We fit out sample-preparation benches for regional water-testing laboratories, where samples are still pipetted by hand.
We ask for the design of an enclosed benchtop liquid handling workstation with a single pipetting channel.

1. Quantity: 60 a year, in small batches. The deck may change between batches. Price aim: under 5,500 euros each.
2. Doses from 1 to 1,000 µL. Room for four plates, two trays of 96 tips, a reagent tub and a waste tub.
3. Labware: plates to ANSI/SLAS 1 (127.76 x 85.48 mm), up to 44 mm high, wells at 9 mm. Tip trays 127 x 84 mm. Tubs 95 x 95 and 140 x 95 mm, 81 mm high.
4. Tips: 96 mm long, mouth 5.25 mm narrowing by 1.5° a side, collar 7 mm across and 10 long, body 6 mm. Fitting or removing one takes up to 25 N.
5. Payload at the nozzle 0.5 kg. It must return to a taught place within 0.5 mm.
6. Space: 560 mm wide, 520 deep and 800 high when closed, 1,200 high when open. Opening may not take room from the aisle or the neighbouring bench.
7. When open, at least 300 mm clear above the deck at the front and both sides. Opening takes less than 40 N, and the enclosure stays where it is left, even if one support fails.
8. Two people carry it: 40 kg at most.
9. Opening it, or an emergency stop within reach from the front, cuts power to all motion. Nothing may drop.
10. It detects a missing tip and the liquid surface, and takes its commands over USB.
11. 230 V, 150 W at most, to IEC 61010-1. Indoors, with splashes of water-based reagents.
12. The maker is a general instrument shop with machining, sheet metal, welding, plastics working, printing and assembly. Foundries, moulders, extruders, spring makers, platers and electronics assemblers supply it.

---

Sizes are in mm. Heights are above the bench; x runs to the right and y to the rear from the middle of the deck.

**1. What the deck asks of the nozzle**

Two plate carriers, each 134 wide, and a tip stand share the middle row at a pitch of 135, so that row sets the nozzle's sideways travel. Its outermost well lies at (184.5, -58.5), which is 191 from the arms' centre line at (0, -10). The reagent tub's middle is 208 away. With a tip fitted, the nozzle's end works between about 107.5 and 225.5 high.

The payload weighs 0.5 x 9.81 = 4.9 N, but a tip takes 25 N. The tip sizes the drives.

**2. Three fixed motors or a gantry**

A gantry would need travels of at least 369 x 256 x 118, with two of its motors and their cables moving. I choose a rotary delta: three shoulders under a ceiling plate, arms of 145, and paired rods of 310 to a small head. Only one thin air tube moves. The price is height, as the shoulders sit at 495.

The reagent tub settles the arm length. The worst rod pair leans 187 sideways, which leaves √(310² - 187²) = 247 in the arm's plane. Adding 145 gives 392, against 360 needed. An arm of 110 would not reach. The same lean is asin(187/310) = 37°, so the rod ends are wide-angle ones good for 45°.

**3. Shoulder torque without play**

One level arm taking the whole tip force needs 25 N x 0.145 m = 3.6 N m. At the stripper I estimate 4.3.

- A 0.72 N m stepper works at half its torque through two belt stages of 80:18 and 80:24, or 14.8:1. At 92% that gives 0.36 x 14.8 x 0.92 = 4.9 N m.
- A low-cost planetary gearhead with 0.25° of play would let the elbow move 145 x 0.00436 = 0.63, more than the whole return tolerance. The belts also suit the price.
- The torque reverses at every tip. Two M4 screws therefore clamp the shoulder wheel to the arm, so the key's play doesn't matter.
- Tip force puts 4.3 / 0.0382 = 113 N into the shoulder belt. Each shaft runs in two 608 bearings, one at each cheek.
- A fork sensor tells which turn the motor is in, and the encoder's index sets the zero.

**4. Arms that stay up without power**

Each shoulder motor has a brake of 0.3 N m, which is 0.3 x 14.8 = 4.4 N m at the arm. Weight and payload ask an estimated 1.8. A long spring carries part of the weight, and rubber-sleeved ties stop the arm at both ends of its range.

**5. The pump stays off the head**

A pump motor with its screw and nut weighs about 0.25 kg, half the payload, and would need a moving cable. The pump therefore lies in the top bay and works through a capillary with a 0.5 bore. The cost is an estimated 0.55 mL of air in the cylinder and its two capillaries, which softens small doses.

The 6.95 piston sweeps 37.94 mm² x 30 = 1,138 µL, enough for a full dose and a blow-out. With a screw of lead 2, one full step is 0.38 µL. A 10 mm piston would make it 0.79, most of the smallest dose.

**6. Tips on and off**

The steel nozzle has a cone with two O-rings and a shoulder where the tip stops. A grid 8 thick under each tray bears the 25 N. A fork 6.3 wide passes the 5.6 neck with 0.35 a side and holds back the 7 mm collar. The post stands on two dowels, because that 0.35 has to absorb the nozzle's return error.

**7. An enclosure that opens without swinging**

A hinged front would swing into the aisle, and a sliding front pane would leave the sides shut. Front and sides are therefore one hood that rises 340 on four guide rails round a fixed lid.

It weighs about 80 N. Eight spring reels pull 10 N each, and their brakes of 3.5 N hold it, so it moves with 8 x 3.5 = 28 N. Four reels of 20 N with brakes of 7 N would move as easily, but if one failed, 20 N would stand against 21 N of braking, and the hood could come down on hands. The reels are 12.5 wide and stand in pairs at the corners of the top bay, each with its own cord and eyelet. Over the labware the nearest cord passes the head with over 20 to spare, but where the tip sensor looks for the tip, the left rear cord leaves only about 3. The panels' screws bear on steel sleeves, so the acrylic isn't clamped.

**8. A frame open at the front**

Two columns at the rear carry the whole top, which leaves the front free, and the sides as far back as the columns. They are 15.88 thick, so a 15 wide guide rail sits on their front edge and M6 screws enter their feet. Side beams run forward to a front beam, and the 6.35 motor plate hangs under them.

**9. Stopping, sensing and leads**

- Two relays in series feed the drives. The stop button and the hood switch each have one contact in each coil circuit. The switch is sure to open once its magnet is 15 away. The button stands at the front of the fixed lid: on the rear panel it would be out of reach from the front, and on the rising hood it would need a moving lead. Its front is sealed to IP65, as the electrics lie below.
- A pressure sensor on the control board, joined to the pump's air line by a capillary, finds the liquid surface. An optical sensor on a small tower looks for the tip.
- Fixed leads pass through 16 mm grommets, which the largest plug (13.6) clears. The air tube is coiled round one elbow and bows freely at the wrist. The hood carries no lead.
- Lid, rear panel, supply and motor plate have earth connections. The frame's pieces are screwed together on bare metal, which carries the earth on from the motor plate to side beams, front beam, columns, rear bar and base. Through coated faces a loose mains wire could leave the frame live.

**10. Making 60 a year**

No piece justifies a mould at this volume, and a changing deck would soon make one useless.

- Frame, hood rails and cheeks: 6061 plate, laser-cut and drilled, with the rear bar and corner blocks sawn from bar; bearing seats and locating faces are machined afterwards. Anodised, with the faces where frame pieces meet masked.
- Base plate: 6061, milled from both sides, powder-coated. The columns' seats are masked 1 wider than their feet, so that these stand on bare metal and not on the coat.
- Lid, rear panel, apron and carriage brackets: 5052 sheet, laser-cut and bent where needed.
- Arms and head plate: 6061, milled. Rods: 7075, turned.
- Shafts, nozzle and piston: 303 stainless, turned; shafts and piston are ground.
- Tip stands and sensor tower: PA12 powder prints, which allow the grid and lead passages. Plate carriers: PETG prints.
- Panels and nest risers: acrylic, laser-cut.
- Bought: motors, belts, pulleys, bearings, rails, rod ends, reels, power supply, switches and sensors.

**11. Assembly and service**

1. Fit feet, stripper, nests and tip stands to the base.
2. Dowel and screw on the columns, then add rear rails, side beams and motor plate.
3. Build each shoulder aside, looping on its endless belts before the outer cheek closes it. Dowel it under the motor plate.
4. Build the pump aside and fit it, then the supply, board and reels.
5. Set each rod to length in a jig and hang the head.
6. Fit the front beam and build the hood on its four carriages.
7. Fit the sensor tower, wire up, and close with rear panel, lid, apron and panels.
8. Measure the earth bond from the inlet's pin to the base and the front beam.
9. Home the arms, teach the deck, and check doses by weighing.

For service, the lid opens the top bay. Its front lifts about 70 on the stop button's leads, whose plug is then pulled; without it the drives stay off. The outer cheek comes off for a belt and returns to the same place on the ties' spigots.

**12. Check against the brief**

- Price: not costed; the pieces have to be priced against the 5,500 euros. Steppers with belts, flat plate and the absence of tooling serve it.
- Doses: the 1,138 µL sweep covers the top end; accuracy at 1 µL isn't shown. Warming the 0.55 mL of air by 1 K moves 550 / 293 = 1.9 µL, so the error has to be worked out before release, and the air volume cut if need be; then to be tested.
- Labware: places met, with four plate carriers, two tip stands and two tub recesses. Plates have 0.4 play a side, and a tip passes 10 above the 44 high ones. The undersides of trays and tubs are assumed, and must be checked on the buyer's own.
- Tip force: 4.3 of 4.9 N m by estimate; to be tested.
- Payload: to be tested.
- Return within 0.5: estimated 0.24; to be tested.
- Space: width and heights met, with 506 of 560 wide over screw heads, 720 + 27 = 747 of 800 high closed, over the stop button, 1,058 of 1,200 open. Nothing swings out. It is 449 deep from handle to mains switch, which leaves 520 - 449 = 71 for the plugs and their cords' bends. Cords that fit, perhaps with angled plugs, have still to be chosen.
- Opening: 340 clear of the 300 asked; met at the front and, as far back as the columns, at the sides. The buyer has to be asked whether these may stand in the rear 100 of each side. Effort 28 N plus guide friction, to be tested.
- One support lost: 10 N unbalanced against 7 x 3.5 = 24.5 N of braking; to be tested.
- Mass: I budgeted 32 kg, but the pieces add up to about 36.5. Under 40, to be weighed. Grips for two people aren't in the model yet and must be added, as the base stands only 1 above the bench.
- Power cut on opening: to be tested; the switch is sure to open after 13 of lift. Arms held by brakes: to be tested.
- Stop within reach from the front: met. The button stands on the lid, 78 behind the front of the handle. The raised hood hides it there, but has by then cut the drives.
- Tip and liquid detection: to be tested. The tip sensor ignores what lies beyond 55, and the nearest plate carrier is at 62.
- USB: socket and lead are provided; commands to be tested.
- Power: the 24 V loads ask about 4.6 A, or 4.6 x 24 = 110 W. The board's 5 A fuse can pass more for a while, so it doesn't cap them; mains draw to be tested.
- IEC 61010-1: to be tested, and the frame's earth bond, from rear bar to base, to be measured. The hood's metal has no earth lead of its own. It needs no moving lead: a loose mains wire, 105 long at most, can't reach its metal, over 150 away.
- Splashes: to be tested; the steel guide rails need oil.

Other open points: the rising hood passes the wrist with only 3 to 5 to spare at the outermost wells and tips, and with under 2 where the tip sensor looks for the tip. The hood's play and tolerances must be summed against these gaps; if they use them up, the hood has to grow at the front and sides, and the sensor tower to move forward. The balance springs' hooks have an estimated fatigue safety of 1.3, which the spring maker has to confirm. The open frame's give under a 25 N tip is still to be measured.

design.py (build123d, millimetres) builds the pieces and their assembly, and ends with product, the parts list, where each made piece names the folder of its shop programs. Its other words: bodies: what moves as one, the first standing still; joins: how the copies of a body hold; joints: a tree, each at 0 in the pose drawn; stops: copies that meet at the end of a range; loops: pins that close a linkage; couples: gears, screws, belts and cables; springs: their two ends; cables: drawn only; order: each copy with the way it comes from, and how far; show: about six seconds of the product at work; yearly: how many are made in a year; spec: the ratings, loads, sizes and flows of such a product; drives: what moves each axis; tools: tool points with their payload. Part 1 of 4:

FILE: design.py
"""Single-channel pipetting workstation: a rotary delta under a hood that lifts on rails."""

import math
from collections import defaultdict, namedtuple
from functools import cache

from build123d import *


# ---------------------------------------------------------------- case
WIDTH, DEPTH, HEIGHT = 500, 430, 718
BASE_T, DECK = 14, 15  # base plate, and the height of its top
FRAME_TOP = 717.5
FOOT_D, FOOT_H, FOOT_X, FOOT_YS = 20, 5, 225, (-190, 198)  # rubber feet
POCKET_DEPTH, POCKET_R = 9.5, 8  # pockets under the base

# ---------------------------------------------------------------- profile rails, miniature series 15 and 9
Guide = namedtuple("Guide", "w h pitch sink top gap wide long block holes deep")
GUIDE_15 = Guide(w=15, h=10, pitch=40, sink=4.5, top=16, gap=4, wide=32, long=42, block=26.7, holes=(20, 25), deep=4)
GUIDE_9 = Guide(w=9, h=6.5, pitch=20, sink=3.5, top=10, gap=2, wide=20, long=29, block=19, holes=(10, 15), deep=3)
FRONT_RAIL_X, FRONT_RAIL_Z, FRONT_RAIL_L, FRONT_CARRIAGE_Z = 224, 110, 560, 645
REAR_RAIL_Z, REAR_RAIL_L, REAR_CARRIAGE_Z = 36, 394, 70
HOOD_LIFT = 340
BUMPER_BORE, BUMPER_D, BUMPER_H = 9, 20, 15  # rubber sleeve, wider than the carriage's channel
BUMPER_CORE = (5.3, 10, 10)  # steel spacer in it: bore, outside, length. Its screw's head stands in the carriage's way
BUMPER_Z = REAR_CARRIAGE_Z + GUIDE_15.long / 2 + HOOD_LIFT + BUMPER_D / 2

# ---------------------------------------------------------------- hood
PANEL_T, APRON_T, BAR_T, BRACKET_T = 3, 1.21, 4.76, 3.04
PANEL_Z = DECK + 0.5
HOOD_X, HOOD_Y = WIDTH / 2 - PANEL_T - APRON_T, DEPTH / 2 - PANEL_T - APRON_T  # outer faces of the hood's frame
INNER_X, INNER_Y = HOOD_X - BAR_T, HOOD_Y - BAR_T  # inner faces of its rails
HOOD_TOP, HOOD_BACK = 715.5, 212
BAR_H, BAR_HOLES, FRONT_BAR_L = 31, 8, 488  # rail height; corner screws above and below its middle
BAR_ZS = (DECK + BAR_H / 2, HOOD_TOP - BAR_H / 2)
POST_X, POST_W, CORNER_X = 228.5, 25, 236
REAR_POST_W, REAR_POST_Y = 20, 202
BLOCK = 12.7  # square bar of the corner blocks and the rear bar
BLOCK_Y = -INNER_Y + BAR_T + BLOCK / 2
LOWER_BLOCK_W, UPPER_BLOCK_DROP, FRONT_TAB_W = 25.4, 29, 22  # the upper block and its rail's tab reach that far below the rail's middle
LOWER_FIXINGS, UPPER_FIXINGS = ((12.5, -8), (12.5, 8)), ((0, -14), (0, -24))  # the side rails' own screws, behind and below the panel's screw
PANEL_SLEEVES = {3: (3.2, 4.5, 4.8), 5: (5.2, 7, 7.5)}  # screw: bore and outside of the sleeve that takes its force, hole in the acrylic
PANEL_SCREW_X, TAB_RISE, TAB_H = 203.5, 21, 27  # the side rail's tab carries the panel's rear screw
APRON_Z, APRON_LIP, APRON_LIP_L = 430, 23.5, 486
HANDLE_PITCH, HANDLE_W, HANDLE_OUT = 96, 7.5, 13
BRACKET_H, BRACKET_X, BRACKET_R, BRACKET_ZS, BRACKET_EYE = 48, 198, 3.8, (-7, 7, 18), 20

# ---------------------------------------------------------------- fixed frame
COLUMN_X, COLUMN_T, COLUMN_FRONT, COLUMN_BACK = 222.5, 15.88, 115, 190
WINDOW_Y, WINDOW_W, WINDOW_ZS = 146, 32, ((60, 210), (244, 420), (454, 610))
LUG_ZS, LUG_ROOT, LUG_TIP = (126, 368, 610), 43, 24
COLUMN_SCREW_YS, COLUMN_PIN_YS, BEAM_BOLT_YS = (132, 178), (145, 165), (124, 178)
GUSSET, GUSSET_W, GUSSET_WALL, GUSSET_WEB, GUSSET_SCREW = 20, 17, 3, 2, 12  # corner bracket before a column's foot; the last: from its heel to a screw
BRACKET_Y = COLUMN_FRONT - GUIDE_15.top - BRACKET_T
REAR_T, LID_T = 1.21, 2.66
EDGE_BREAK = 0.3  # on both faces of lid and rear panel, round their outlines, ports and vents; cut, but left square in the model
REAR_Y, REAR_W = DEPTH / 2 - REAR_T, 492
PLATE_Z, PLATE_T = 628, 6.35  # motor plate
BAY = PLATE_Z + PLATE_T  # floor of the electrics' bay
BEAM_T, FRONT_BEAM_T = 7.94, 9.53
BEAM_X = COLUMN_X + COLUMN_T / 2 + BEAM_T / 2
FRONT_BEAM_Y = -INNER_Y + BAR_T + GUIDE_15.top
BEAM_FRONT = FRONT_BEAM_Y + FRONT_BEAM_T
BEAM_BOLT_ZS, BEAM_END_ZS, PLATE_SCREW_YS = (648, 692), (680, 705), (-150, -40, 70)
FRONT_BEAM_Z, FRONT_BEAM_L, EAR_L, EAR_TOP = 622, 480, 485, 668
REAR_BAR_Y, REAR_BAR_Z, REAR_BAR_XS = REAR_Y - BLOCK / 2, FRAME_TOP - BLOCK / 2, (-150, 30, 150)
LID_W, LID_FRONT, LID_NOTCH, LID_PITCH, LID_SCREWS, LID_SIDE_Y = 478, -187, 3.5, 60, 7, -166

# ---------------------------------------------------------------- delta
CENTRE = Vector(0, -10, 0)
AZIMUTHS = (90, 210, 330)
SHOULDER_R, SHOULDER_Z, ARM_L, ROD_L = 60, 495, 145, 310
WRIST_R, PAIR = 35, 60
HEAD = Vector(-14, 8, 288)  # middle of the six wrist balls
ARM_UP, ARM_DOWN = 45, -95  # range from the horizontal
ARM_T, HUB_R, ELBOW_R, TAIL_L, TAIL_R = 12.7, 13, 8, 25, 5.5
ARM_SLOTS = ((20, 38, 11), (52, 88, 10), (94, 131, 8))  # from, to, width
SEAT_GAP = 12  # from a ball's middle to its stud's seat
BAR_L = PAIR - 2 * SEAT_GAP  # elbow bar and wrist lugs
ELBOW_BORE = 10
EYE_D, EYE_W, EYE_L, BALL_D = 16, 4.4, 24.5, 11
JAM_NUT = (5, 8, 2.5)  # ISO 4035. The wrist's eye and nut are left-handed: the rod is turned between its eyes to ROD_L within 0.03 in a jig, and locked
ROD_D, ROD_THREAD, ROD_SET = 6.35, 12.5, 2.5  # the last is free thread and relief behind the nut
ROD_BODY = ROD_L / 2 - EYE_L - JAM_NUT[2] - ROD_SET  # from the middle to a shoulder
HEAD_T, LUG_W, HEAD_FILLET, HEAD_WINDOW_R, HEAD_WINDOW_D = 12.7, 12, 3.3, 20.5, 10
HUB_D, HUB_L, HUB_SPIGOT, HUB_PCD = 22, 16, 12, 17
# The cone, the trays and the stripper take conductive automation tips of 1000 uL: 96 long, with a mouth of 5.25 that narrows by 1.5 degrees a side,
# a collar of 7 x 10 and a body of 6. The tips of 10 to 200 uL have the same collar.
TIP_L, TIP_MOUTH, TIP_TAPER, TIP_COLLAR_D, TIP_COLLAR_L, TIP_BODY_D = 96, 5.25, 1.5, 7, 10, 6
NOZZLE_D, NOZZLE_END, NECK_D, NECK_L = 8, 47, 5.6, 17
CONE_D, CONE_L = TIP_MOUTH - 0.05, 6.5  # the tip's rim stops on the neck's shoulder
CONE_GROOVES, CONE_ROOT, CONE_GROOVE_W, CONE_RELIEF = (1.3, 3.7), 3.5, 1.3, (4.8, 0.5)
TUBE_D, TUBE_BORE = 1.6, 0.5  # FEP capillary from the pump to the nozzle's end
COIL_R, COIL_ZS = 13, (8.5, 12.5)  # its heat-set coil round the elbow bar
WRIST_BOW = ((32, 61, 70), (48, 38, 62), (50, 6, 69), (30, -13, 67), (6, -11, 50))  # its bow over the head, from the head's middle

# ---------------------------------------------------------------- shoulder drive
# Its frame: x outward from the shoulder's axis, y up, z along that axis from the arm's middle.
CHEEK_T, CHEEK_A, CHEEK_B = 7.94, -22, 35  # inner faces of the motor cheek and the outer cheek
CHEEK_TOP = PLATE_Z - SHOULDER_Z
COUNTER_Y, MOTOR_Y = 64, 110.8  # centres for belts of 300 and 200
IDLER_AT, IDLER_D, IDLER_W, IDLER_AXLE, IDLER_THREAD, IDLER_TAKE_UP = (17.6, 49), 16, 16.5, 8, 10, 1.5  # tightens the belt of 300
BEARING_D, BEARING_BORE, BEARING_W, BEARING_RING, SEAT_DEPTH, LIP_D = 22, 8, 7, 12.5, 6.5, 17  # bearing 608
SHAFT_D, SHAFT_PLAY, JOURNAL_D = 10, 0.03, BEARING_BORE + 0.005  # journals to k5
SEAT_FIT = -0.01  # the motor cheek's seats to M6; the bearings have the clearance C3, as both their rings are pressed there
WAVE, WAVE_T, WAVE_H = (17.8, 21.6), 0.3, 1.2  # wave washer for a 608: it presses the outer cheek's sliding ring with 30 N
SHAFT_ENDS = (CHEEK_A - SEAT_DEPTH, CHEEK_B + SEAT_DEPTH - WAVE_H)
COLLAR_D, SHIM = 12, (10, 16)  # arm and pulleys stop on their shaft's collar; DIN 988 shims fill the room up to the bearings' inner rings
KEY_W, KEY_SUNK, KEYWAY_R = 3, 1.8, 6.4  # DIN 6885 A
KEY_L, KEY_ZS, SHORT_KEY_L, SHORT_KEY_ZS = 36, (12.5,), 16, (-9, 15.5)  # on the arm's shaft; on the countershaft
TIE_D, SLEEVE_BORE, SLEEVE_D = 9.53, 9, 13
TIE_SPIGOT, TIE_SPIGOT_L = 6, 4  # the ties' spigots set the outer cheek on the motor cheek: the shafts skew by 3 minutes of arc at most
TIES = tuple((r * math.cos(math.radians(a)), r * math.sin(math.radians(a))) for r, a in ((72, 61), (47, -119.5)))
CHEEK_FOOT = ((44, 52), (18, -12), (-14, -50))
CHEEK_A_OUTLINE = ((-36, CHEEK_TOP), (98, CHEEK_TOP), (98, 115), (44, 100), *CHEEK_FOOT, (-31, -50), (-36, -20))
CHEEK_B_OUTLINE = ((-30, CHEEK_TOP), (44, CHEEK_TOP), *CHEEK_FOOT, (-30, -50))
CHEEK_A_XS, CHEEK_B_XS = (28, 75), (-21, 21)  # screws
CHEEK_PIN_XS, PIN_SLOT = (-29, 62), 1.5  # both dowels stand in the motor cheek: the first enters a hole, the second a slot that is so much longer
SPRING_ARM_R, SPRING_ANCHOR, SPRING_Z = 45, (90, 124), -14
SPRING_WIRE, SPRING_D, SPRING_COILS, SPRING_FREE, POST_D, POST_L = 0.9, 10, 90, 97, 4, 14.5
SPRING_TENSION = 2.5  # N, wound in. From 105 to 192 long the spring pulls 3.3 to 11.6 N, and its hooks bear 36% of the wire's strength
NEMA, NEMA_HOLES, NEMA_DEEP, NEMA_PILOT = 42.3, 31, 4.5, 22  # NEMA 17
MOTOR_L, BRAKE_L, ENCODER_L, BELT_TAKE_UP = 60, 28, 15, 0.75
FORK_HOLES, FORK_BASE, FORK_H = 19, 3, 11
Tooth = namedtuple("Tooth", "pitch belt face flange hub_l land back depth width")
GT2 = Tooth(pitch=2, belt=10, face=11, flange=1, hub_l=7, land=0.254, back=0.376, depth=0.75, width=1.3)
HTD3 = Tooth(pitch=3, belt=15, face=16.5, flange=1.2, hub_l=7.5, land=0.381, back=0.8, depth=1.28, width=2)
Pulley = namedtuple("Pulley", "tooth teeth bore hub rim screw screw_l")
MOTOR_PULLEY, COUNTER_WHEEL = Pulley(GT2, 18, 5, 16, 16, 3, 5), Pulley(GT2, 80, SHAFT_D, 24, 55, 4, 6)
COUNTER_PINION, SHOULDER_WHEEL = Pulley(HTD3, 24, SHAFT_D, 20, 26, 4, 4), Pulley(HTD3, 80, SHAFT_D, 40, 80, 5, 12)
WHEEL_PCD, WHEEL_COUNTERBORE = 30, (8, 4.5)  # two screws clamp the shoulder wheel's hub to the arm, so that the torque reverses without the key's play
FIRST_BELT_Z, SECOND_BELT_Z = -13.5, 23.3

# ---------------------------------------------------------------- pump
# Its frame: x along the screw from the motor's face, z up from the bed.
PUMP_AT = (-175, -63)  # clear of the shoulders' screws
PUMP_T, BED_L, BED_W, BED_SCREWS = 6.35, 102, 60, [(x, y) for x in (15, 87) for y in (-25, 25)]
UPRIGHT_W, UPRIGHT_SCREW_Y, SCREW_AXIS, PISTON_AXIS = 44, 8, 27, 46
PUMP_MOTOR_L, LEAD_D, LEAD_L, LEAD = 34, 8, 62, 2
PUMP_RAIL_X, PUMP_RAIL_L, PUMP_CARRIAGE_X = 13, 80, 62
SLIDER_X, SLIDER_FOOT, SLIDER_H, SLIDER_WALL, SLIDER_W = 46, 25.4, 43.6, 5.5, 38
NUT_PCD, FLAG_Y, FLAG_SUNK, CYLINDER_PLATE_X = 16, 15, 7, 94
STROKE, PISTON_D, PISTON_L = 30, 6.95, 42
BORE_D, BORE_L, PORT_PASSAGE = 7.3, 39.3, 1.2  # the bore is relieved: the piston touches only the bush and the seal
CYLINDER_X, CYLINDER_D, CYLINDER_L, CYLINDER_SPIGOT = 55, 15, 51, 12
BUSH_BORE, BUSH_D, BUSH_L = 7.05, 9, 3
SEAL_X, SEAL_W, SEAL_GROOVE_D = 4.5, 2, 9.45

# ---------------------------------------------------------------- deck
ROWS = (-127, -27, 73)
OUTER_X, FRONT_STAND_Y = 135, -120
NESTS = ((0, ROWS[1]), (OUTER_X, ROWS[1]), (-83.5, ROWS[2]), (83.5, ROWS[2]))
STANDS = ((-OUTER_X, ROWS[1]), (37, FRONT_STAND_Y))
TUBS = ((-119, ROWS[0], 140), (172, ROWS[0], 95))  # x, y, length of the rim
TUB_W, TUB_H, TUB_RIM, TUB_TAPER, TUB_SUNK = 95, 81, 5, 8, 1
SLAS = (127.76, 85.48)  # microplate footprint, ANSI/SLAS 1
WELL_PITCH, WELLS, NEST_PLAY = 9, (12, 8), 0.4
DEEP_PLATE_H, LOW_PLATE_H = 44, 25.5
TILE, TILE_T, TILE_SUNK, TILE_R, TILE_SCREWS = (126, 82), 2.66, 2, 6, (114, 70)
RISER_T, RISER_L, RISER_H, RISER_SCREWS = 8, 60, 41, (82, 46)  # clear risers
TABLE, TABLE_T, TABLE_WINDOW = (130, 88), 6.35, (60, 56)
TILE_Z = DECK - TILE_SUNK
TABLE_Z = TILE_Z + TILE_T + RISER_H
CARRIER_Z = TABLE_Z + TABLE_T
CARRIER, CARRIER_FOOT, CARRIER_NECK, CARRIER_FLOOR, CARRIER_RIM, CARRIER_TABS, CARRIER_SCREWS = (134, 92), 11, 13, 19, 23, 35, 112
CLIP_W, CLIP_H, CLIP_T, CLIP_XS = 8, 17, 0.91, (-34, 34)
STAND, STAND_H, STAND_LEG, STAND_FOOT, STAND_FRAME, STAND_SCREWS = (124, 80), 96.5, 7, 4, 8, (80, 73)
STAND_HOLE, STAND_RIB_H, STAND_LEAD_IN = TIP_BODY_D + 1, 4.5, (2, 3.5)  # the lead-in is 30 degrees: across, high
TRAY_L, TRAY_T, TRAY_HOLE, TRAY_FIELD, TRAY_PLAY = 127, 1.5, TIP_BODY_D + 0.2, 114, 0.3
STRIPPER_Y, STRIPPER_T, STRIPPER_X, STRIPPER_W = -122, 15.88, -210, 7
STRIPPER_KNEE, STRIPPER_H, STRIPPER_REACH = 111, 167, 31
STRIPPER_HEAD, STRIPPER_HEAD_X, STRIPPER_HEAD_L, STRIPPER_SCREW_XS = 17.46, -4.5, 51.5, (11, 22)
# The nozzle returns to its taught place in the fork within 0.24: 0.04 from the encoders' index, 0.2 from the rod ends' play.
STRIPPER_SLOT = (NECK_D + TIP_COLLAR_D) / 2  # a side, it clears the neck by 0.35 and the seals by 0.4, and overlaps the tip's collar by 0.35
STRIPPER_PIN_D, STRIPPER_PIN_L, STRIPPER_PIN_Y = 3, 10, 5.4  # a dowel on each side of the post's screw
FORK_T, FORK_POCKET, FORK_MOUTH = 3, TIP_COLLAR_D + 3, (8, 3)  # the fork over its pocket; width and length of the flared mouth
TOWER_AT, TOWER, TOWER_H, TOWER_CAP_H, TOWER_SCREWS = (-225, 77), (29, 29), 64, 33, 16
REED_CASE, REED_EAR, REED_SCREWS = (12, 34, 11), 2, 26  # the hood's switch and its magnet have the same case
REED_AT = (BRACKET_X + REED_CASE[0] / 2, 152)  # they lie face to face, 2 apart with the hood shut

# ---------------------------------------------------------------- electrics
SUPPLY_AT, SUPPLY, SUPPLY_HOLES = (-120, 138), (159, 97, 30), (117, 77)  # its screws may enter 2 at most
BOARD_AT, BOARD, BOARD_R, BOARD_T, STANDOFF_H = (114, -45), (170, 110), 3, 1.6, 8  # clear of the shoulders' screws
BOARD_HOLES = [(x, y) for x in (-80, 0, 80) for y in (-50, 50)]
SOCKETS = {"motor 1": (-56, -46), "motor 2": (-22, -46), "motor 3": (22, -46), "pump motor": (56, -46),
           "brake 1": (-22, -7), "brake 2": (-10, -7), "brake 3": (2, -7),
           "encoder 1": (-14, 30), "encoder 2": (5, 30), "encoder 3": (24, 30),
           "home 1": (-16, 17), "home 2": (-1, 17), "home 3": (14, 17), "pump home": (29, 17),
           "supply": (-64, 46), "stop": (-46, 46), "fan": (-32, 46), "light": (-18, 46), "hood": (14, 46), "tip": (29, 46),
           "usb": (58, 53), "pressure": (-74, -8)}
GAUGE, GAUGE_PORTS, GAUGE_PORT = (7, 11, 4.4), ((0.665, 3.07), (-0.9, -3.12)), (0.9, 3.13, 5.3)  # XGZP6897D: body; measuring and open port; their bore, outside, height
HOSE, HOSE_LIFT, BARB_D, BARB_L, UNION_L = (2.5, 4.5, 12), 0.5, 3.1, 6, 12  # a silicone hose joins the measuring port to the union that takes the capillary
PORT_Z, INLET_X, USB_X, FAN_X = 672, -5, 45, 110  # along the rear panel
STOP_AT, STOP_H = (68, -150), 27  # the stop button on the lid, in line with its socket on the board; its height
INLET_CUT, INLET_SCREWS, USB_CUT, USB_SCREWS, FAN, FAN_T, FAN_SCREWS, STOP_HOLE = (27.5, 47.5), 40, (14, 13), 28, 60, 25, 50, 16.2  # IEC 60320 C14; USB type B
VENT_X, VENTS, VENT_PITCH, VENT = -125, 16, 8, (50, 3)
REEL_X, REEL_D, REEL_W, REEL_SCREWS, REEL_CORD = 217, 70, 12.5, 80, 31  # the last: from a reel's middle to its cord
REEL_PITCH, CORD_OUT = 13, 3.5  # two reels stand side by side at each corner; their cords leave that far outward of their middles
BLOCK_EYE = (2.6, 2.4)  # the two eyelets on a lower block: beside its middle, and above or below it
CORD_YS, CORD_L = (-161.5, BRACKET_Y - 0.5), 700  # with the hood shut, up to 606 of the front cords and 543 of the rear ones are out
LIGHT_Y, LIGHT, LIGHT_SCREWS = 196, (300, 16, 8), 288
EARTHS = {"rear panel": (25, 152), "supply": (25, 138), "lid": (25, 124)}  # a screw in the motor plate for each earth lead
REAR_EARTH, LID_EARTH, STUD_L = (-54, 692), (-150, 170), 10
LEAD_CLIP_ZS, LEAD_Y, LEAD_OUT = (560, 445, 60), COLUMN_BACK - 7, 2.8  # leads down the columns
GROMMET_HOLE, GROMMET_BORE = 20, 16  # every plug passes: the largest is 13.6 across its corners
LEAD_WAY, AIR_WAY, COLUMN_WAY = (-36, -115), (2, 56), (196, 199)  # grommets: x and z in a shoulder's frame; x and y at a column

# ---------------------------------------------------------------- threads and holes
PITCH = {2.5: 0.45, 3: 0.5, 4: 0.7, 5: 0.8, 6: 1}
CLEARANCE = {2.5: 2.9, 3: 3.4, 4: 4.5, 5: 5.5, 6: 6.6}
CAP_HEAD = {2.5: 4.5, 3: 5.5, 4: 7, 5: 8.5, 6: 10}
SOCKET = {2.5: 2, 3: 2.5, 4: 3, 5: 4, 6: 5}
SUNK_HEAD, RECESS = 2.24, 1  # head of an ISO 10642 screw, in diameters; how far a recessed one lies below the face
DOWEL_D, DOWEL_L, FLAG_D, FLAG_L, LEAD_IN = 4, 12, 3, 24, 0.3
TIGHT, SLIDING, EASY = -0.02, 0.01, 0.02  # on a reamed or bored hole: for what is pressed in, for a bearing ring that slides, for a dowel that slips in
BOND_PLAY = 0.03  # off a spigot that is set in retaining compound
WASHER, TOOTH_WASHER = {3: (3.2, 7, 0.5), 4: (4.3, 9, 0.8), 5: (5.3, 10, 1)}, (4.3, 8, 0.5)  # ISO 7089; DIN 6797 A, pressed flat

X, Y, Z = Vector(1, 0, 0), Vector(0, 1, 0), Vector(0, 0, 1)
UP, DOWN = (Align.CENTER, Align.CENTER, Align.MIN), (Align.CENTER, Align.CENTER, Align.MAX)
CORNER = (Align.MIN, Align.MIN)
SIDES = (-1, 1)
Bore = namedtuple("Bore", "kind size at along depth blind")


def bores(kind, size, points, along, depth, blind=False):
    """Holes of one kind: "plain", "drilled" and "reamed" by diameter; "clear", "sunk", "recessed" and "tapped" by their screw."""
    return [Bore(kind, size, Vector(p), along, depth, blind) for p in points]


def through(kind, size, points, thickness):
    """Holes through a flat piece, from its top face."""
    return bores(kind, size, [(x, y, thickness) for x, y in points], -Z, thickness)


def drill_size(bore):
    return {"plain": bore.size, "drilled": bore.size, "reamed": round(bore.size - 0.2, 1), "tapped": bore.size - PITCH.get(bore.size, 0)}.get(bore.kind) or CLEARANCE[bore.size]


def drill_depth(bore):
    return bore.depth + bore.blind * {"tapped": 2 * PITCH.get(bore.size, 0), "reamed": 0.5}.get(bore.kind, 0)


def mouth_size(bore):
    return {"sunk": SUNK_HEAD * bore.size, "recessed": SUNK_HEAD * bore.size + 2 * RECESS, "reamed": round(bore.size + 2 * LEAD_IN, 1)}.get(bore.kind)


def drill(table):
    """Cuts a table of holes into the piece that is being built."""
    alike = defaultdict(list)
    for bore in table:
        alike[bore.kind, bore.size, bore.depth, bore.blind].append(bore)
    for group in alike.values():
        bore = group[0]
        with Locations(*[Plane(b.at, z_dir=b.along) for b in group]):
            Cylinder(drill_size(bore) / 2, drill_depth(bore), align=UP, mode=Mode.SUBTRACT)
            if bore.kind in ("tapped", "reamed"):
                Cylinder(bore.size / 2, bore.depth, align=UP, mode=Mode.SUBTRACT)
            if mouth := mouth_size(bore):
                Cone(mouth / 2, 1, mouth / 2 - 1, align=UP, mode=Mode.SUBTRACT)


def grid(size, middle=(0, 0)):
    return [(middle[0] + i * size[0] / 2, middle[1] + j * size[1] / 2) for i in SIDES for j in SIDES]


def polar(radius, angle):
    return radius * math.cos(math.radians(angle)), radius * math.sin(math.radians(angle))


def on(origin, z=Z, x=None):
    return Plane(origin, x_dir=x, z_dir=z).location


def section(profile):
    """Half the section of a round piece from its (diameter, z) points, for a revolve about Z."""
    with BuildSketch(Plane.XZ) as half:
        with BuildLine():
            Polyline(*[(d / 2, z) for d, z in profile], close=True)
        make_face()
    return half.sketch


def rail_holes(guide, start, length):
    """The last one lies half a pitch from the far end."""
    return [start + length - guide.pitch * (k - 0.5) for k in range(round(length / guide.pitch), 0, -1)]


def shoulder_frame(azimuth):
    out = Vector(*polar(1, azimuth))
    return on(CENTRE + out * SHOULDER_R + Z * SHOULDER_Z, out.cross(Z), out)


def point(place, *at):
    return (place * Pos(*at)).position


def way(place, direction):
    return point(place, direction) - place.position


def arm_angle(azimuth, head):
    """How far an upper arm stands above the horizontal with the head at that place."""
    wrist = point(shoulder_frame(azimuth).inverse(), head + Vector(*polar(WRIST_R, azimuth)))
    reach = math.hypot(wrist.X, wrist.Y)
    return math.degrees(math.atan2(wrist.Y, wrist.X) + math.acos((ARM_L**2 + wrist.length**2 - ROD_L**2) / (2 * ARM_L * reach)))


SHOULDERS = [shoulder_frame(a) for a in AZIMUTHS]
ARM_ANGLES = [arm_angle(a, HEAD) for a in AZIMUTHS]


# ================================================================ fixed frame
TILE_RECESS = (TILE[0] + 0.4, TILE[1] + 0.4, TILE_R + 0.2)
BASE_RECESSES = [(at, TILE_RECESS, TILE_SUNK) for at in NESTS] + [
    ((x, y), (length - 2 * (TUB_RIM + TUB_TAPER) + 1, TUB_W - 2 * (TUB_RIM + TUB_TAPER) + 1, TILE_R + 0.2), TUB_SUNK) for x, y, length in TUBS]
BASE_POCKETS = [(at, (96, 56)) for at in NESTS + STANDS] + [((x, y), (length - 26, 72)) for x, y, length in TUBS] + [((0, 165), (370, 72))]
BASE_BOLTS = {6: ([(s * COLUMN_X, y) for s in SIDES for y in COLUMN_SCREW_YS], 11, 7),  # screw: places, counterbore, its depth
              5: ([(STRIPPER_X + STRIPPER_W / 2, STRIPPER_Y)], 9.5, 6),
              3: ([(TOWER_AT[0], TOWER_AT[1] + s * TOWER_SCREWS / 2) for s in SIDES], 6.4, 5)}
FEET = [(s * FOOT_X, y) for s in SIDES for y in FOOT_YS]
FOOT_SUNK = FOOT_H - (DECK - BASE_T)
COLUMN_PINS = [(s * COLUMN_X, y) for s in SIDES for y in COLUMN_PIN_YS]
STRIPPER_PINS = [(STRIPPER_X + STRIPPER_W / 2, STRIPPER_Y + s * STRIPPER_PIN_Y) for s in SIDES]
REED_HOLES = [(REED_AT[0], REED_AT[1] + s * REED_SCREWS / 2) for s in SIDES]
BASE_HOLES = (bores("tapped", 3, [(*p, BASE_T - TILE_SUNK) for at in NESTS for p in grid(TILE_SCREWS, at)], -Z, 7, True)
              + bores("tapped", 3, [(*p, BASE_T) for p in [q for at in STANDS for q in grid(STAND_SCREWS, at)] + REED_HOLES], -Z, 7.5, True)
              + bores("reamed", DOWEL_D + TIGHT, [(*p, BASE_T) for p in COLUMN_PINS], -Z, DOWEL_L / 2, True)
              + bores("reamed", STRIPPER_PIN_D + TIGHT, [(*p, BASE_T) for p in STRIPPER_PINS], -Z, STRIPPER_PIN_L / 2, True))
BASE_GUSSET_HOLES = bores("tapped", 4, [(s * COLUMN_X, COLUMN_FRONT - GUSSET_SCREW, BASE_T) for s in SIDES], -Z, 8.5, True)


def make_base_plate():
    with BuildPart() as base:
        with BuildSketch():
            RectangleRounded(WIDTH, DEPTH, 3)
        extrude(amount=BASE_T)
        for at, size, depth in BASE_RECESSES:
            with BuildSketch(Plane.XY.offset(BASE_T)):
                with Locations(at):
                    RectangleRounded(*size)
            extrude(amount=-depth, mode=Mode.SUBTRACT)
        with BuildSketch():
            for at, size in BASE_POCKETS:
                with Locations(at):
                    RectangleRounded(*size, POCKET_R)
        extrude(amount=POCKET_DEPTH, mode=Mode.SUBTRACT)
        with Locations(*FEET):
            Cylinder(FOOT_D / 2 + 0.5, FOOT_SUNK, align=UP, mode=Mode.SUBTRACT)
        for size, (places, head, sunk) in BASE_BOLTS.items():
            with Locations(*places):
                Cylinder(CLEARANCE[size] / 2, BASE_T, align=UP, mode=Mode.SUBTRACT)
                Cylinder(head / 2, sunk, align=UP, mode=Mode.SUBTRACT)
        drill(BASE_HOLES + BASE_GUSSET_HOLES)
    return base.part


# Columns and side beams lie with the product's y along their x, and its z along their y.
BEAM_BOLTS = [(y, z) for y in BEAM_BOLT_YS for z in BEAM_BOLT_ZS]
BEAM_PINS = [(sum(BEAM_BOLT_YS) / 2, z) for z in BEAM_BOLT_ZS]
COLUMN_HOLES = (bores("tapped", 3, [(COLUMN_FRONT, z, COLUMN_T / 2) for z in rail_holes(GUIDE_15, REAR_RAIL_Z, REAR_RAIL_L)], X, 8, True)
                + bores("tapped", 4, [(COLUMN_FRONT, DECK + GUSSET_SCREW, COLUMN_T / 2)], X, 9.5, True)
                + bores("tapped", 5, [(COLUMN_FRONT, BUMPER_Z, COLUMN_T / 2)], X, 12, True)
                + bores("tapped", 4, [(REAR_Y, z, COLUMN_T / 2) for z in LUG_ZS], -X, 10, True)
                + bores("tapped", 6, [(y, DECK, COLUMN_T / 2) for y in COLUMN_SCREW_YS], Y, 15, True)
                + bores("reamed", DOWEL_D + EASY, [(y, DECK, COLUMN_T / 2) for y in COLUMN_PIN_YS], Y, 7, True)
                + through("clear", 5, BEAM_BOLTS, COLUMN_T) + through("reamed", DOWEL_D + TIGHT, BEAM_PINS, COLUMN_T)
                + through("clear", 4, [(REAR_BAR_Y, REAR_BAR_Z)], COLUMN_T))


def make_column():
    with BuildPart() as column:
        with BuildSketch():
            with Locations((COLUMN_FRONT, DECK)):
                Rectangle(COLUMN_BACK - COLUMN_FRONT, FRAME_TOP - DECK, align=CORNER)
            for z in LUG_ZS:  # lugs for the rear panel
                Polygon((COLUMN_BACK, z - LUG_ROOT / 2), (REAR_Y, z - LUG_TIP / 2), (REAR_Y, z + LUG_TIP / 2), (COLUMN_BACK, z + LUG_ROOT / 2), align=None)
            Polygon((COLUMN_BACK, FRAME_TOP - LUG_TIP - 5), (REAR_Y, FRAME_TOP - LUG_TIP + 5), (REAR_Y, FRAME_TOP), (COLUMN_BACK, FRAME_TOP), align=None)
            for low, high in WINDOW_ZS:
                with Locations((WINDOW_Y, (low + high) / 2)):
                    RectangleRounded(WINDOW_W, high - low, 3, mode=Mode.SUBTRACT)
        extrude(amount=COLUMN_T)
        drill(COLUMN_HOLES)
    return column.part


SIDE_BEAM_HOLES = (through("tapped", 5, BEAM_BOLTS, BEAM_T) + through("reamed", DOWEL_D + EASY, BEAM_PINS, BEAM_T)
                   + bores("tapped", 4, [(y, BAY, BEAM_T / 2) for y in PLATE_SCREW_YS], Y, 11, True)
                   + bores("tapped", 4, [(BEAM_FRONT, z, BEAM_T / 2) for z in BEAM_END_ZS], X, 8, True)
                   + bores("tapped", 3, [(LID_SIDE_Y, FRAME_TOP, BEAM_T / 2)], -Y, 6.5, True))


def make_side_beam():
    with BuildPart() as beam:
        with BuildSketch():
            with Locations((BEAM_FRONT, BAY)):
                Rectangle(COLUMN_BACK - BEAM_FRONT, FRAME_TOP - BAY, align=CORNER)
            with Locations((-25, (BAY + FRAME_TOP) / 2 + 2)):
                with GridLocations(88, 0, 3, 1):
                    RectangleRounded(76, 50, 10, mode=Mode.SUBTRACT)
        extrude(amount=BEAM_T)
        drill(SIDE_BEAM_HOLES)
    return beam.part


LID_XS = [LID_PITCH * (k - (LID_SCREWS - 1) / 2) for k in range(LID_SCREWS)]
FRONT_BEAM_SCREWS = through("sunk", 4, [(s * BEAM_X, z) for s in SIDES for z in BEAM_END_ZS], FRONT_BEAM_T)
FRONT_CARRIAGE_SCREWS = [p for s in SIDES for p in grid(GUIDE_15.holes[::-1], (s * FRONT_RAIL_X, FRONT_CARRIAGE_Z))]
FRONT_BEAM_HOLES = (FRONT_BEAM_SCREWS + bores("recessed", 3, [(*p, 0) for p in FRONT_CARRIAGE_SCREWS], Z, FRONT_BEAM_T)
                    + bores("tapped", 3, [(x, FRAME_TOP, FRONT_BEAM_T / 2) for x in LID_XS], -Y, 6.5, True))


def make_front_beam():
    with BuildPart() as beam:
        with BuildSketch():
            with Locations((0, FRONT_BEAM_Z)):
                Rectangle(FRONT_BEAM_L, FRAME_TOP - FRONT_BEAM_Z, align=(Align.CENTER, Align.MIN))
                Rectangle(EAR_L, EAR_TOP - FRONT_BEAM_Z, align=(Align.CENTER, Align.MIN))
            with Locations((0, (FRONT_BEAM_Z + FRAME_TOP) / 2)):
                with GridLocations(100, 0, 4, 1):
                    RectangleRounded(88, 66, 10, mode=Mode.SUBTRACT)
        extrude(amount=FRONT_BEAM_T)
        drill(FRONT_BEAM_HOLES)
    return beam.part


REAR_BAR_L = 2 * COLUMN_X - COLUMN_T
REAR_BAR_HOLES = (bores("tapped", 3, [(x, 0, BLOCK / 2) for x in LID_XS], -Z, 6.5, True)
                  + bores("tapped", 4, [(x, BLOCK / 2, 0) for x in REAR_BAR_XS], -Y, BLOCK)
                  + [b for s in SIDES for b in bores("tapped", 4, [(s * REAR_BAR_L / 2, 0, 0)], -s * X, 10.5, True)])


def make_rear_bar():
    with BuildPart() as bar:
        Box(REAR_BAR_L, BLOCK, BLOCK)
        drill(REAR_BAR_HOLES)
    return bar.part


def plan(place, x, z):
    """Where a point of a shoulder's frame lies on the motor plate."""
    return tuple(point(place, x, 0, z))[:2]


CHEEK_LINES = ((CHEEK_A_XS, CHEEK_A - CHEEK_T / 2), (CHEEK_B_XS, CHEEK_B + CHEEK_T / 2))
WAYS = [plan(s, *LEAD_WAY) for s in SHOULDERS] + [plan(SHOULDERS[0], *AIR_WAY)] + [(s * COLUMN_WAY[0], COLUMN_WAY[1]) for s in SIDES]
CHEEK_SCREWS = through("clear", 4, [plan(s, x, z) for s in SHOULDERS for xs, z in CHEEK_LINES for x in xs], PLATE_T)
CHEEK_PIN_Z = CHEEK_LINES[0][1]
CHEEK_PIN_HOLES = bores("reamed", DOWEL_D + EASY, [(*plan(s, CHEEK_PIN_XS[0], CHEEK_PIN_Z), 0) for s in SHOULDERS], Z, PLATE_T)
CHEEK_PIN_SLOTS = [Pos(plan(s, CHEEK_PIN_XS[1], CHEEK_PIN_Z)) * Rot(Z=a) for s, a in zip(SHOULDERS, AZIMUTHS)]
PLATE_SCREWS = bores("clear", 4, [(s * BEAM_X, y, 0) for s in SIDES for y in PLATE_SCREW_YS], Z, PLATE_T)
SUPPLY_SCREWS = bores("clear", 3, [(*p, 0) for p in grid(SUPPLY_HOLES, SUPPLY_AT)], Z, PLATE_T)
STANDOFFS = [(BOARD_AT[0] + x, BOARD_AT[1] + y) for x, y in BOARD_HOLES]
REELS = [(s * REEL_X + pair * REEL_PITCH / 2, y - end * REEL_CORD, end) for end, y in zip(SIDES, CORD_YS) for s in SIDES for pair in SIDES]  # x, y, and the end at which the cord leaves
CORDS = [(x + math.copysign(CORD_OUT, x), y + end * REEL_CORD) for x, y, end in REELS]
REEL_HOLES = [(x, y + s * REEL_SCREWS / 2) for x, y, _ in REELS for s in SIDES]
LIGHT_HOLES = [(s * LIGHT_SCREWS / 2, LIGHT_Y) for s in SIDES]
MOTOR_PLATE_HOLES = (CHEEK_SCREWS + PLATE_SCREWS + SUPPLY_SCREWS
                     + through("tapped", 3, STANDOFFS + LIGHT_HOLES + [(PUMP_AT[0] + x, PUMP_AT[1] + y) for x, y in BED_SCREWS], PLATE_T)
                     + through("tapped", 4, REEL_HOLES + list(EARTHS.values()), PLATE_T)
                     + through("plain", 6, CORDS, PLATE_T))


def make_motor_plate():
    with BuildPart() as plate:
        with BuildSketch():
            with Locations((0, BEAM_FRONT)):
                Rectangle(2 * BEAM_X + BEAM_T, COLUMN_FRONT - 1 - BEAM_FRONT, align=(Align.CENTER, Align.MIN))
                Rectangle(REAR_BAR_L - 2, REAR_Y - 0.5 - BEAM_FRONT, align=(Align.CENTER, Align.MIN))
            with Locations(*WAYS):
                Circle(GROMMET_HOLE / 2, mode=Mode.SUBTRACT)
            with Locations(*CHEEK_PIN_SLOTS):
                SlotCenterToCenter(PIN_SLOT, DOWEL_D + EASY, mode=Mode.SUBTRACT)
        extrude(amount=PLATE_T)
        drill(MOTOR_PLATE_HOLES + CHEEK_PIN_HOLES)
    return plate.part


LID_FIXINGS = through("sunk", 3, [(x, y) for x in LID_XS for y in (FRONT_BEAM_Y + FRONT_BEAM_T / 2, REAR_BAR_Y)] + [(s * BEAM_X, LID_SIDE_Y) for s in SIDES], LID_T)
LID_HOLES = LID_FIXINGS + through("drilled", 4, [LID_EARTH], LID_T) + through("plain", STOP_HOLE, [STOP_AT], LID_T)  # for the earth stud and the stop button


def make_lid():
    with BuildPart() as lid:
        with BuildSketch() as outline:
            with Locations((0, LID_FRONT)):
                Rectangle(LID_W, COLUMN_BACK - LID_FRONT, align=(Align.CENTER, Align.MIN))
                Rectangle(LID_W - 2 * LID_NOTCH - 2, DEPTH / 2 - LID_FRONT, align=(Align.CENTER, Align.MIN))  # the hood's rear posts rise past it
            fillet(outline.vertices(), 2)
        extrude(amount=LID_T)
        drill(LID_HOLES)
    return lid.part


REAR_SCREWS = bores("clear", 4, [(s * COLUMN_X, z, 0) for s in SIDES for z in LUG_ZS] + [(x, REAR_BAR_Z, 0) for x in REAR_BAR_XS], Z, REAR_T)
FAN_HOLES = bores("clear", 4, [(*p, 0) for p in grid((FAN_SCREWS, FAN_SCREWS), (FAN_X, PORT_Z))], Z, REAR_T)
USB_HOLES = bores("clear", 3, [(USB_X + s * USB_SCREWS / 2, PORT_Z, 0) for s in SIDES], Z, REAR_T)
EARTH_HOLE = through("drilled", 4, [REAR_EARTH], REAR_T)  # for the earth stud
INLET_HOLES = bores("clear", 3, [(INLET_X + s * INLET_SCREWS / 2, PORT_Z, 0) for s in SIDES], Z, REAR_T)


def make_rear_panel():
    with BuildPart() as panel:
        with BuildSketch():
            with Locations((0, PANEL_Z)):
                Rectangle(REAR_W, FRAME_TOP - PANEL_Z, align=(Align.CENTER, Align.MIN))
            with Locations((INLET_X, PORT_Z)):  # ports and vents
                RectangleRounded(*INLET_CUT, 1.5, mode=Mode.SUBTRACT)
            with Locations((USB_X, PORT_Z)):
                RectangleRounded(*USB_CUT, 1, mode=Mode.SUBTRACT)
            with Locations((VENT_X, PORT_Z)):
                with GridLocations(VENT_PITCH, 0, VENTS, 1):
                    SlotOverall(*VENT, rotation=90, mode=Mode.SUBTRACT)
            for x in range(-24, 25, 6):
                with Locations((FAN_X + x, PORT_Z)):
                    SlotOverall(2 * math.sqrt((FAN / 2 - 2) ** 2 - x**2), 4, rotation=90, mode=Mode.SUBTRACT)
        extrude(amount=REAR_T)
        drill(REAR_SCREWS + FAN_HOLES + USB_HOLES + INLET_HOLES + EARTH_HOLE)
    return panel.part


# ================================================================ hood
CORNER_SCREWS = through("sunk", 4, grid((2 * CORNER_X, 2 * BAR_HOLES)), BAR_T)
HANDLE_SCREWS = bores("sunk", 3, [(s * HANDLE_PITCH / 2, 0, 0) for s in SIDES], Z, BAR_T)  # flush on the inside, where the wrist passes
FRONT_BAR_HOLES = CORNER_SCREWS + HANDLE_SCREWS + through("tapped", 5, [(s * PANEL_SCREW_X, 0) for s in SIDES], BAR_T)


def make_front_bar():
    with BuildPart() as bar:
        Box(FRONT_BAR_L, BAR_H, BAR_T, align=UP)
        drill(FRONT_BAR_HOLES)
    return bar.part


def side_bar_screws(hand):
    return through("sunk", 4, [(hand * (REAR_POST_Y + 2), s * BAR_HOLES) for s in SIDES], BAR_T)


def side_bar_holes(hand, upper=False):
    """An upper rail lies upside down. The screws from its corner block end in it; their tips show in the lower rails"""
    fixings = [(hand * (BLOCK_Y + y), -z) for y, z in (UPPER_FIXINGS if upper else LOWER_FIXINGS)]
    return (side_bar_screws(hand) + through("tapped", 4, fixings, BAR_T) + through("clear", 3 if upper else 5, [(hand * BLOCK_Y, 0)], BAR_T)
            + through("tapped", 5, [(hand * REAR_POST_Y, TAB_RISE)], BAR_T))


def make_side_bar(hand=1, upper=False):
    """Lower right, or upper left; the mirror images serve on the other sides."""
    with BuildPart() as bar:
        with BuildSketch():
            with Locations((-INNER_Y, -BAR_H / 2)):
                Rectangle(HOOD_BACK + INNER_Y, BAR_H, align=CORNER)
            with Locations((REAR_POST_Y, 0)):  # tab under the panel's rear screw
                Rectangle(REAR_POST_W, TAB_H, align=(Align.CENTER, Align.MIN))
            if upper:
                with Locations((-INNER_Y, 0)):  # tab for the corner block's screws
                    Rectangle(FRONT_TAB_W, UPPER_BLOCK_DROP + 1, align=CORNER)
        extrude(amount=BAR_T)
        if hand < 0:
            mirror(about=Plane.YZ, mode=Mode.REPLACE)
        drill(side_bar_holes(hand, upper))
    return bar.part


def make_side_bar_mirrored():
    return make_side_bar(-1)


def make_upper_side_bar():
    return make_side_bar(1, upper=True)


def make_upper_side_bar_mirrored():
    return make_side_bar(-1, upper=True)


FRONT_POST_HOLES = (through("tapped", 3, [(FRONT_RAIL_X - POST_X, z) for z in rail_holes(GUIDE_15, FRONT_RAIL_Z, FRONT_RAIL_L)], BAR_T)
                    + through("clear", 4, [(CORNER_X - POST_X, z + s * BAR_HOLES) for z in BAR_ZS for s in SIDES], BAR_T))


def make_front_post():
    with BuildPart() as post:
        with Locations((0, DECK)):
            Box(POST_W, HOOD_TOP - DECK, BAR_T, align=(Align.CENTER, Align.MIN, Align.MIN))
        drill(FRONT_POST_HOLES)
    return post.part


REAR_POST_HOLES = (through("tapped", 4, [(2, z + s * BAR_HOLES) for z in BAR_ZS for s in SIDES], BAR_T)
                   + through("tapped", 3, [(0, REAR_CARRIAGE_Z + z) for z in BRACKET_ZS], BAR_T)
                   + through("clear", 5, [(0, BAR_ZS[0] + TAB_RISE), (0, BAR_ZS[1] - TAB_RISE)], BAR_T))  # room for the tips of the panel's screws


def make_rear_post():
    with BuildPart() as post:
        with Locations((0, DECK)):
            Box(REAR_POST_W, HOOD_TOP - DECK, BAR_T, align=(Align.CENTER, Align.MIN, Align.MIN))
        drill(REAR_POST_HOLES)
    return post.part


# A block's origin lies on the axis of the panel's screw, in the middle of its thickness; +x is outward.
def block_screws(fixings):
    return bores("clear", 4, [(-BLOCK / 2, y, z) for y, z in fixings], X, BLOCK)


def corner_holes(depth, blind):
    return bores("tapped", 4, [(CORNER_X - INNER_X + BLOCK / 2, -BLOCK / 2, s * BAR_HOLES) for s in SIDES], Y, depth, blind)


LOWER_BLOCK_BACK = LOWER_BLOCK_W - BLOCK / 2
LOWER_BLOCK_HOLES = (corner_holes(12, True) + block_screws(LOWER_FIXINGS) + bores("tapped", 5, [(BLOCK / 2, 0, 0)], -X, BLOCK)
                     + bores("tapped", 3, [(s * BLOCK_EYE[0], LOWER_BLOCK_BACK, -s * BLOCK_EYE[1]) for s in SIDES], -Y, 8.5, True))  # for the cords' eyelets
UPPER_BLOCK_HOLES = corner_holes(BLOCK, False) + block_screws(UPPER_FIXINGS) + bores("tapped", 3, [(BLOCK / 2, 0, 0)], -X, BLOCK)


def make_lower_block():
    with BuildPart() as block:
        with Locations((0, -BLOCK / 2)):
            Box(BLOCK, LOWER_BLOCK_W, BAR_H, align=(Align.CENTER, Align.MIN, Align.CENTER))
        drill(LOWER_BLOCK_HOLES)
    return block.part


def make_upper_block():
    with BuildPart() as block:
        with Locations((0, 0, -UPPER_BLOCK_DROP)):
            Box(BLOCK, BLOCK, UPPER_BLOCK_DROP + BAR_H / 2, align=UP)
        drill(UPPER_BLOCK_HOLES)
    return block.part


# A bracket's origin is its outer corner at half height; the short leg runs inward, the long one to the rear.
BRACKET_OUT = INNER_X + BRACKET_T
BRACKET_LEGS = (BRACKET_OUT - BRACKET_X, HOOD_BACK - BRACKET_Y)
BRACKET_NOTCH = (REAR_POST_W + 0.5, BAR_ZS[0] + TAB_H + 0.5 - (REAR_CARRIAGE_Z - BRACKET_H / 2))
SHELF_L, SHELF_Z = REED_AT[1] + REED_CASE[1] / 2 - BRACKET_Y, -BRACKET_H / 2 - BRACKET_R - BRACKET_T  # the right one's shelf for the magnet, and its underside
SHELF_HOLES = bores("tapped", 3, [(x - BRACKET_OUT, y - BRACKET_Y, SHELF_Z) for x, y in REED_HOLES], Z, BRACKET_T)


def bracket_holes(hand):
    middle = hand * (COLUMN_X - BRACKET_OUT)
    return (bores("clear", 3, [(x, 0, z) for x, z in grid(GUIDE_15.holes[::-1], (middle, 0))], Y, BRACKET_T)
            + bores("sunk", 3, [(0, REAR_POST_Y - BRACKET_Y, z) for z in BRACKET_ZS], -hand * X, BRACKET_T)
            + bores("tapped", 3, [(middle + s * REEL_PITCH / 2, 0, BRACKET_EYE) for s in SIDES], Y, BRACKET_T) + SHELF_HOLES * (hand > 0))

def make_right_bracket(hand=1):
    short, long = BRACKET_LEGS
    with BuildPart() as bracket:
        with BuildSketch() as angle:
            Polygon((0, 0), (0, long), (-BRACKET_T, long), (-BRACKET_T, BRACKET_T), (-short, BRACKET_T), (-short, 0), align=None)
            fillet(angle.vertices().sort_by_distance((0, 0, 0))[0], BRACKET_R + BRACKET_T)  # bend radius
            fillet(angle.vertices().sort_by_distance((-BRACKET_T, BRACKET_T, 0))[0], BRACKET_R)
        extrude(amount=BRACKET_H / 2, both=True)
        with Locations((0, long, -BRACKET_H / 2)):
            Box(BRACKET_T, *BRACKET_NOTCH, align=(Align.MAX, Align.MAX, Align.MIN), mode=Mode.SUBTRACT)
        if hand < 0:
            mirror(about=Plane.YZ, mode=Mode.REPLACE)
        else:
            with BuildSketch(Plane.YZ.offset(-short)):  # the shelf is bent back from the lower edge
                with Locations((BRACKET_R + BRACKET_T, -BRACKET_H / 2)):
                    Circle(BRACKET_R + BRACKET_T)
                    Circle(BRACKET_R, mode=Mode.SUBTRACT)
                    Rectangle(BRACKET_H, BRACKET_H, align=(Align.MAX, Align.MAX), mode=Mode.INTERSECT)
                with Locations((SHELF_L, SHELF_Z)):
                    Rectangle(SHELF_L - BRACKET_R - BRACKET_T, BRACKET_T, align=(Align.MAX, Align.MIN))
            extrude(amount=REED_CASE[0])
        drill(bracket_holes(hand))
    return bracket.part


def make_left_bracket():
    return make_right_bracket(-1)


FRONT_PANEL_SCREWS = [(s * PANEL_SCREW_X, z) for s in SIDES for z in BAR_ZS]
HANDLE_HOLES = [(s * HANDLE_PITCH / 2, BAR_ZS[0]) for s in SIDES]
SIDE_PANEL_SCREWS = [((BLOCK_Y, BAR_ZS[0]), 5), ((REAR_POST_Y, BAR_ZS[0] + TAB_RISE), 5), ((BLOCK_Y, BAR_ZS[1]), 3), ((REAR_POST_Y, BAR_ZS[1] - TAB_RISE), 5)]
APRON_BEND_Z = HEIGHT - 2 * APRON_T


def make_apron():
    """Braces the hood's upper frame, and closes it round the arms and the electrics."""
    outer_x, outer_y = HOOD_X + APRON_T, HOOD_Y + APRON_T
    with BuildPart() as apron:
        with BuildSketch(Plane.XY.offset(APRON_Z)):
            with Locations((0, -outer_y)):
                RectangleRounded(2 * outer_x, 2 * DEPTH, 2 * APRON_T, align=(Align.CENTER, Align.MIN))
            with Locations((0, -HOOD_Y)):
                RectangleRounded(2 * HOOD_X, 2 * DEPTH, APRON_T, align=(Align.CENTER, Align.MIN), mode=Mode.SUBTRACT)
            with Locations((0, HOOD_BACK)):
                Rectangle(WIDTH, 2 * DEPTH, align=(Align.CENTER, Align.MIN), mode=Mode.SUBTRACT)
        extrude(amount=APRON_BEND_Z - APRON_Z)
        with BuildSketch(Plane.YZ):  # the lip that closes the gap to the lid
            with Locations((-HOOD_Y + APRON_T, APRON_BEND_Z)):
                Circle(2 * APRON_T)
                Circle(APRON_T, mode=Mode.SUBTRACT)
                Rectangle(2 * APRON_T, 2 * APRON_T, align=(Align.MAX, Align.MIN), mode=Mode.INTERSECT)
            with Locations((-HOOD_Y + APRON_T, HEIGHT)):
                Rectangle(APRON_LIP - 2 * APRON_T, APRON_T, align=(Align.MIN, Align.MAX))
        extrude(amount=APRON_LIP_L / 2, both=True)
        drill(bores("clear", 5, [(x, -outer_y, z) for x, z in FRONT_PANEL_SCREWS if z > APRON_Z], Y, APRON_T))
        drill([b for s in SIDES for (y, z), size in SIDE_PANEL_SCREWS if z > APRON_Z for b in bores("clear", size, [(s * outer_x, y, z)], -s * X, APRON_T)])
    return apron.part


def make_front_panel():
    with BuildPart() as panel:
        with Locations((0, PANEL_Z)):
            Box(WIDTH, HEIGHT - PANEL_Z, PANEL_T, align=(Align.CENTER, Align.MIN, Align.MIN))
        drill(through("plain", PANEL_SLEEVES[5][2], FRONT_PANEL_SCREWS, PANEL_T) + through("plain", PANEL_SLEEVES[3][2], HANDLE_HOLES, PANEL_T))
    return panel.part


def make_side_panel():
    with BuildPart() as panel:
        with Locations((PANEL_T - DEPTH / 2, PANEL_Z)):
            Box(DEPTH - PANEL_T, HEIGHT - PANEL_Z, PANEL_T, align=Align.MIN)
        drill([b for at, size in SIDE_PANEL_SCREWS for b in through("plain", PANEL_SLEEVES[size][2], [at], PANEL_T)])
    return panel.part


# ================================================================ shoulder drives
SEATS = [(0, 0), (0, COUNTER_Y)]
MOTOR_SCREWS = grid((NEMA_HOLES, NEMA_HOLES), (0, MOTOR_Y))
HOME_ANGLE = ARM_UP + 180
CHEEK_WINDOW = ((-3, COUNTER_Y / 2 - 2), (32, 20, 8))


def cheek_holes(xs):
    return bores("tapped", 4, [(x, CHEEK_TOP, CHEEK_T / 2) for x in xs], -Y, 11, True) + through("clear", 4, TIES, CHEEK_T)


def tie_seats(face, inward):
    """They are reamed in the set-up that bores the bearing seats."""
    return bores("reamed", TIE_SPIGOT, [(x, y, face) for x, y in TIES], inward, TIE_SPIGOT_L + 0.5, True)


MOTOR_CHEEK_HOLES = (cheek_holes(CHEEK_A_XS) + bores("reamed", DOWEL_D + TIGHT, [(x, CHEEK_TOP, CHEEK_T / 2) for x in CHEEK_PIN_XS], -Y, DOWEL_L / 2, True)
                     + through("tapped", 3, [SPRING_ANCHOR] + [polar(TAIL_L + s * FORK_HOLES / 2, HOME_ANGLE) for s in SIDES], CHEEK_T))
OUTER_CHEEK_HOLES = cheek_holes(CHEEK_B_XS)


def cheek_outline(corners):
    with BuildSketch() as outline:
        Polygon(*corners[::-1], align=None)
        fillet([v for v in outline.vertices() if v.Y < CHEEK_TOP - 1], 6)
        with Locations(CHEEK_WINDOW[0]):
            RectangleRounded(*CHEEK_WINDOW[1], mode=Mode.SUBTRACT)
        with Locations(*SEATS):
            Circle(LIP_D / 2, mode=Mode.SUBTRACT)
    return outline.sketch


def bearing_seats(face, inward, fit):
    with Locations(*[Plane((x, y, face), z_dir=inward) for x, y in SEATS]):
        Cylinder((BEARING_D + fit) / 2, SEAT_DEPTH, align=UP, mode=Mode.SUBTRACT)
        Cone(BEARING_D / 2 + 0.5, BEARING_D / 2 - 0.5, 1, align=UP, mode=Mode.SUBTRACT)


def make_motor_cheek():
    with BuildPart() as cheek:
        extrude(cheek_outline(CHEEK_A_OUTLINE), amount=CHEEK_T, dir=Z)
        bearing_seats(CHEEK_T, -Z, SEAT_FIT)
        with BuildSketch():  # the motor slides to tighten its belt
            with Locations((0, MOTOR_Y)):
                SlotCenterToCenter(2 * BELT_TAKE_UP, NEMA_PILOT + 0.5, rotation=90)
            with Locations(*MOTOR_SCREWS):
                SlotCenterToCenter(2 * BELT_TAKE_UP, CLEARANCE[3], rotation=90)
        extrude(amount=CHEEK_T, mode=Mode.SUBTRACT)
        drill(MOTOR_CHEEK_HOLES + tie_seats(CHEEK_T, -Z))
    return cheek.part


def make_outer_cheek():
    with BuildPart() as cheek:
        extrude(cheek_outline(CHEEK_B_OUTLINE), amount=CHEEK_T, dir=Z)
        bearing_seats(0, Z, SLIDING)
        with BuildSketch():
            with Locations((4, MOTOR_Y - 10)):  # a key reaches the motor's screws through it
                RectangleRounded(50, 34, 8)
            with Locations(IDLER_AT):
                SlotCenterToCenter(2 * IDLER_TAKE_UP, CLEARANCE[5])
        extrude(amount=CHEEK_T, mode=Mode.SUBTRACT)
        drill(OUTER_CHEEK_HOLES + tie_seats(0, Z))
    return cheek.part


def flange_face(tooth):
    """From the middle of a pulley's teeth to the outside of a flange."""
    return tooth.face / 2 + tooth.flange


SHAFT_BODY = (SHAFT_ENDS[0] + BEARING_W, SHAFT_ENDS[1] - BEARING_W)  # between the bearings
DRIVE_COLLAR = (SHAFT_BODY[0], -ARM_T / 2)  # the arm lies on it, and the wheel's hub on the arm
COUNTER_COLLAR = (FIRST_BELT_Z + flange_face(GT2) + GT2.hub_l, SECOND_BELT_Z - flange_face(HTD3) - HTD3.hub_l)  # between the two hubs
THIN_SHIM, THICK_SHIM = 0.5, FIRST_BELT_Z - flange_face(GT2) - SHAFT_BODY[0]


def shaft_half(end, collar):
    """From one end of a shaft to the near face of its collar."""
    s, body = math.copysign(1, collar - end), SHAFT_D - SHAFT_PLAY
    shoulder = end + s * BEARING_W
    seat = [(body - 0.6, shoulder), (body, shoulder + s * 0.3), (body, collar)] if collar != shoulder else []
    return [(0, end), (JOURNAL_D - 1, end), (JOURNAL_D, end + s * 0.5), (JOURNAL_D, shoulder), *seat, (COLLAR_D, collar)]
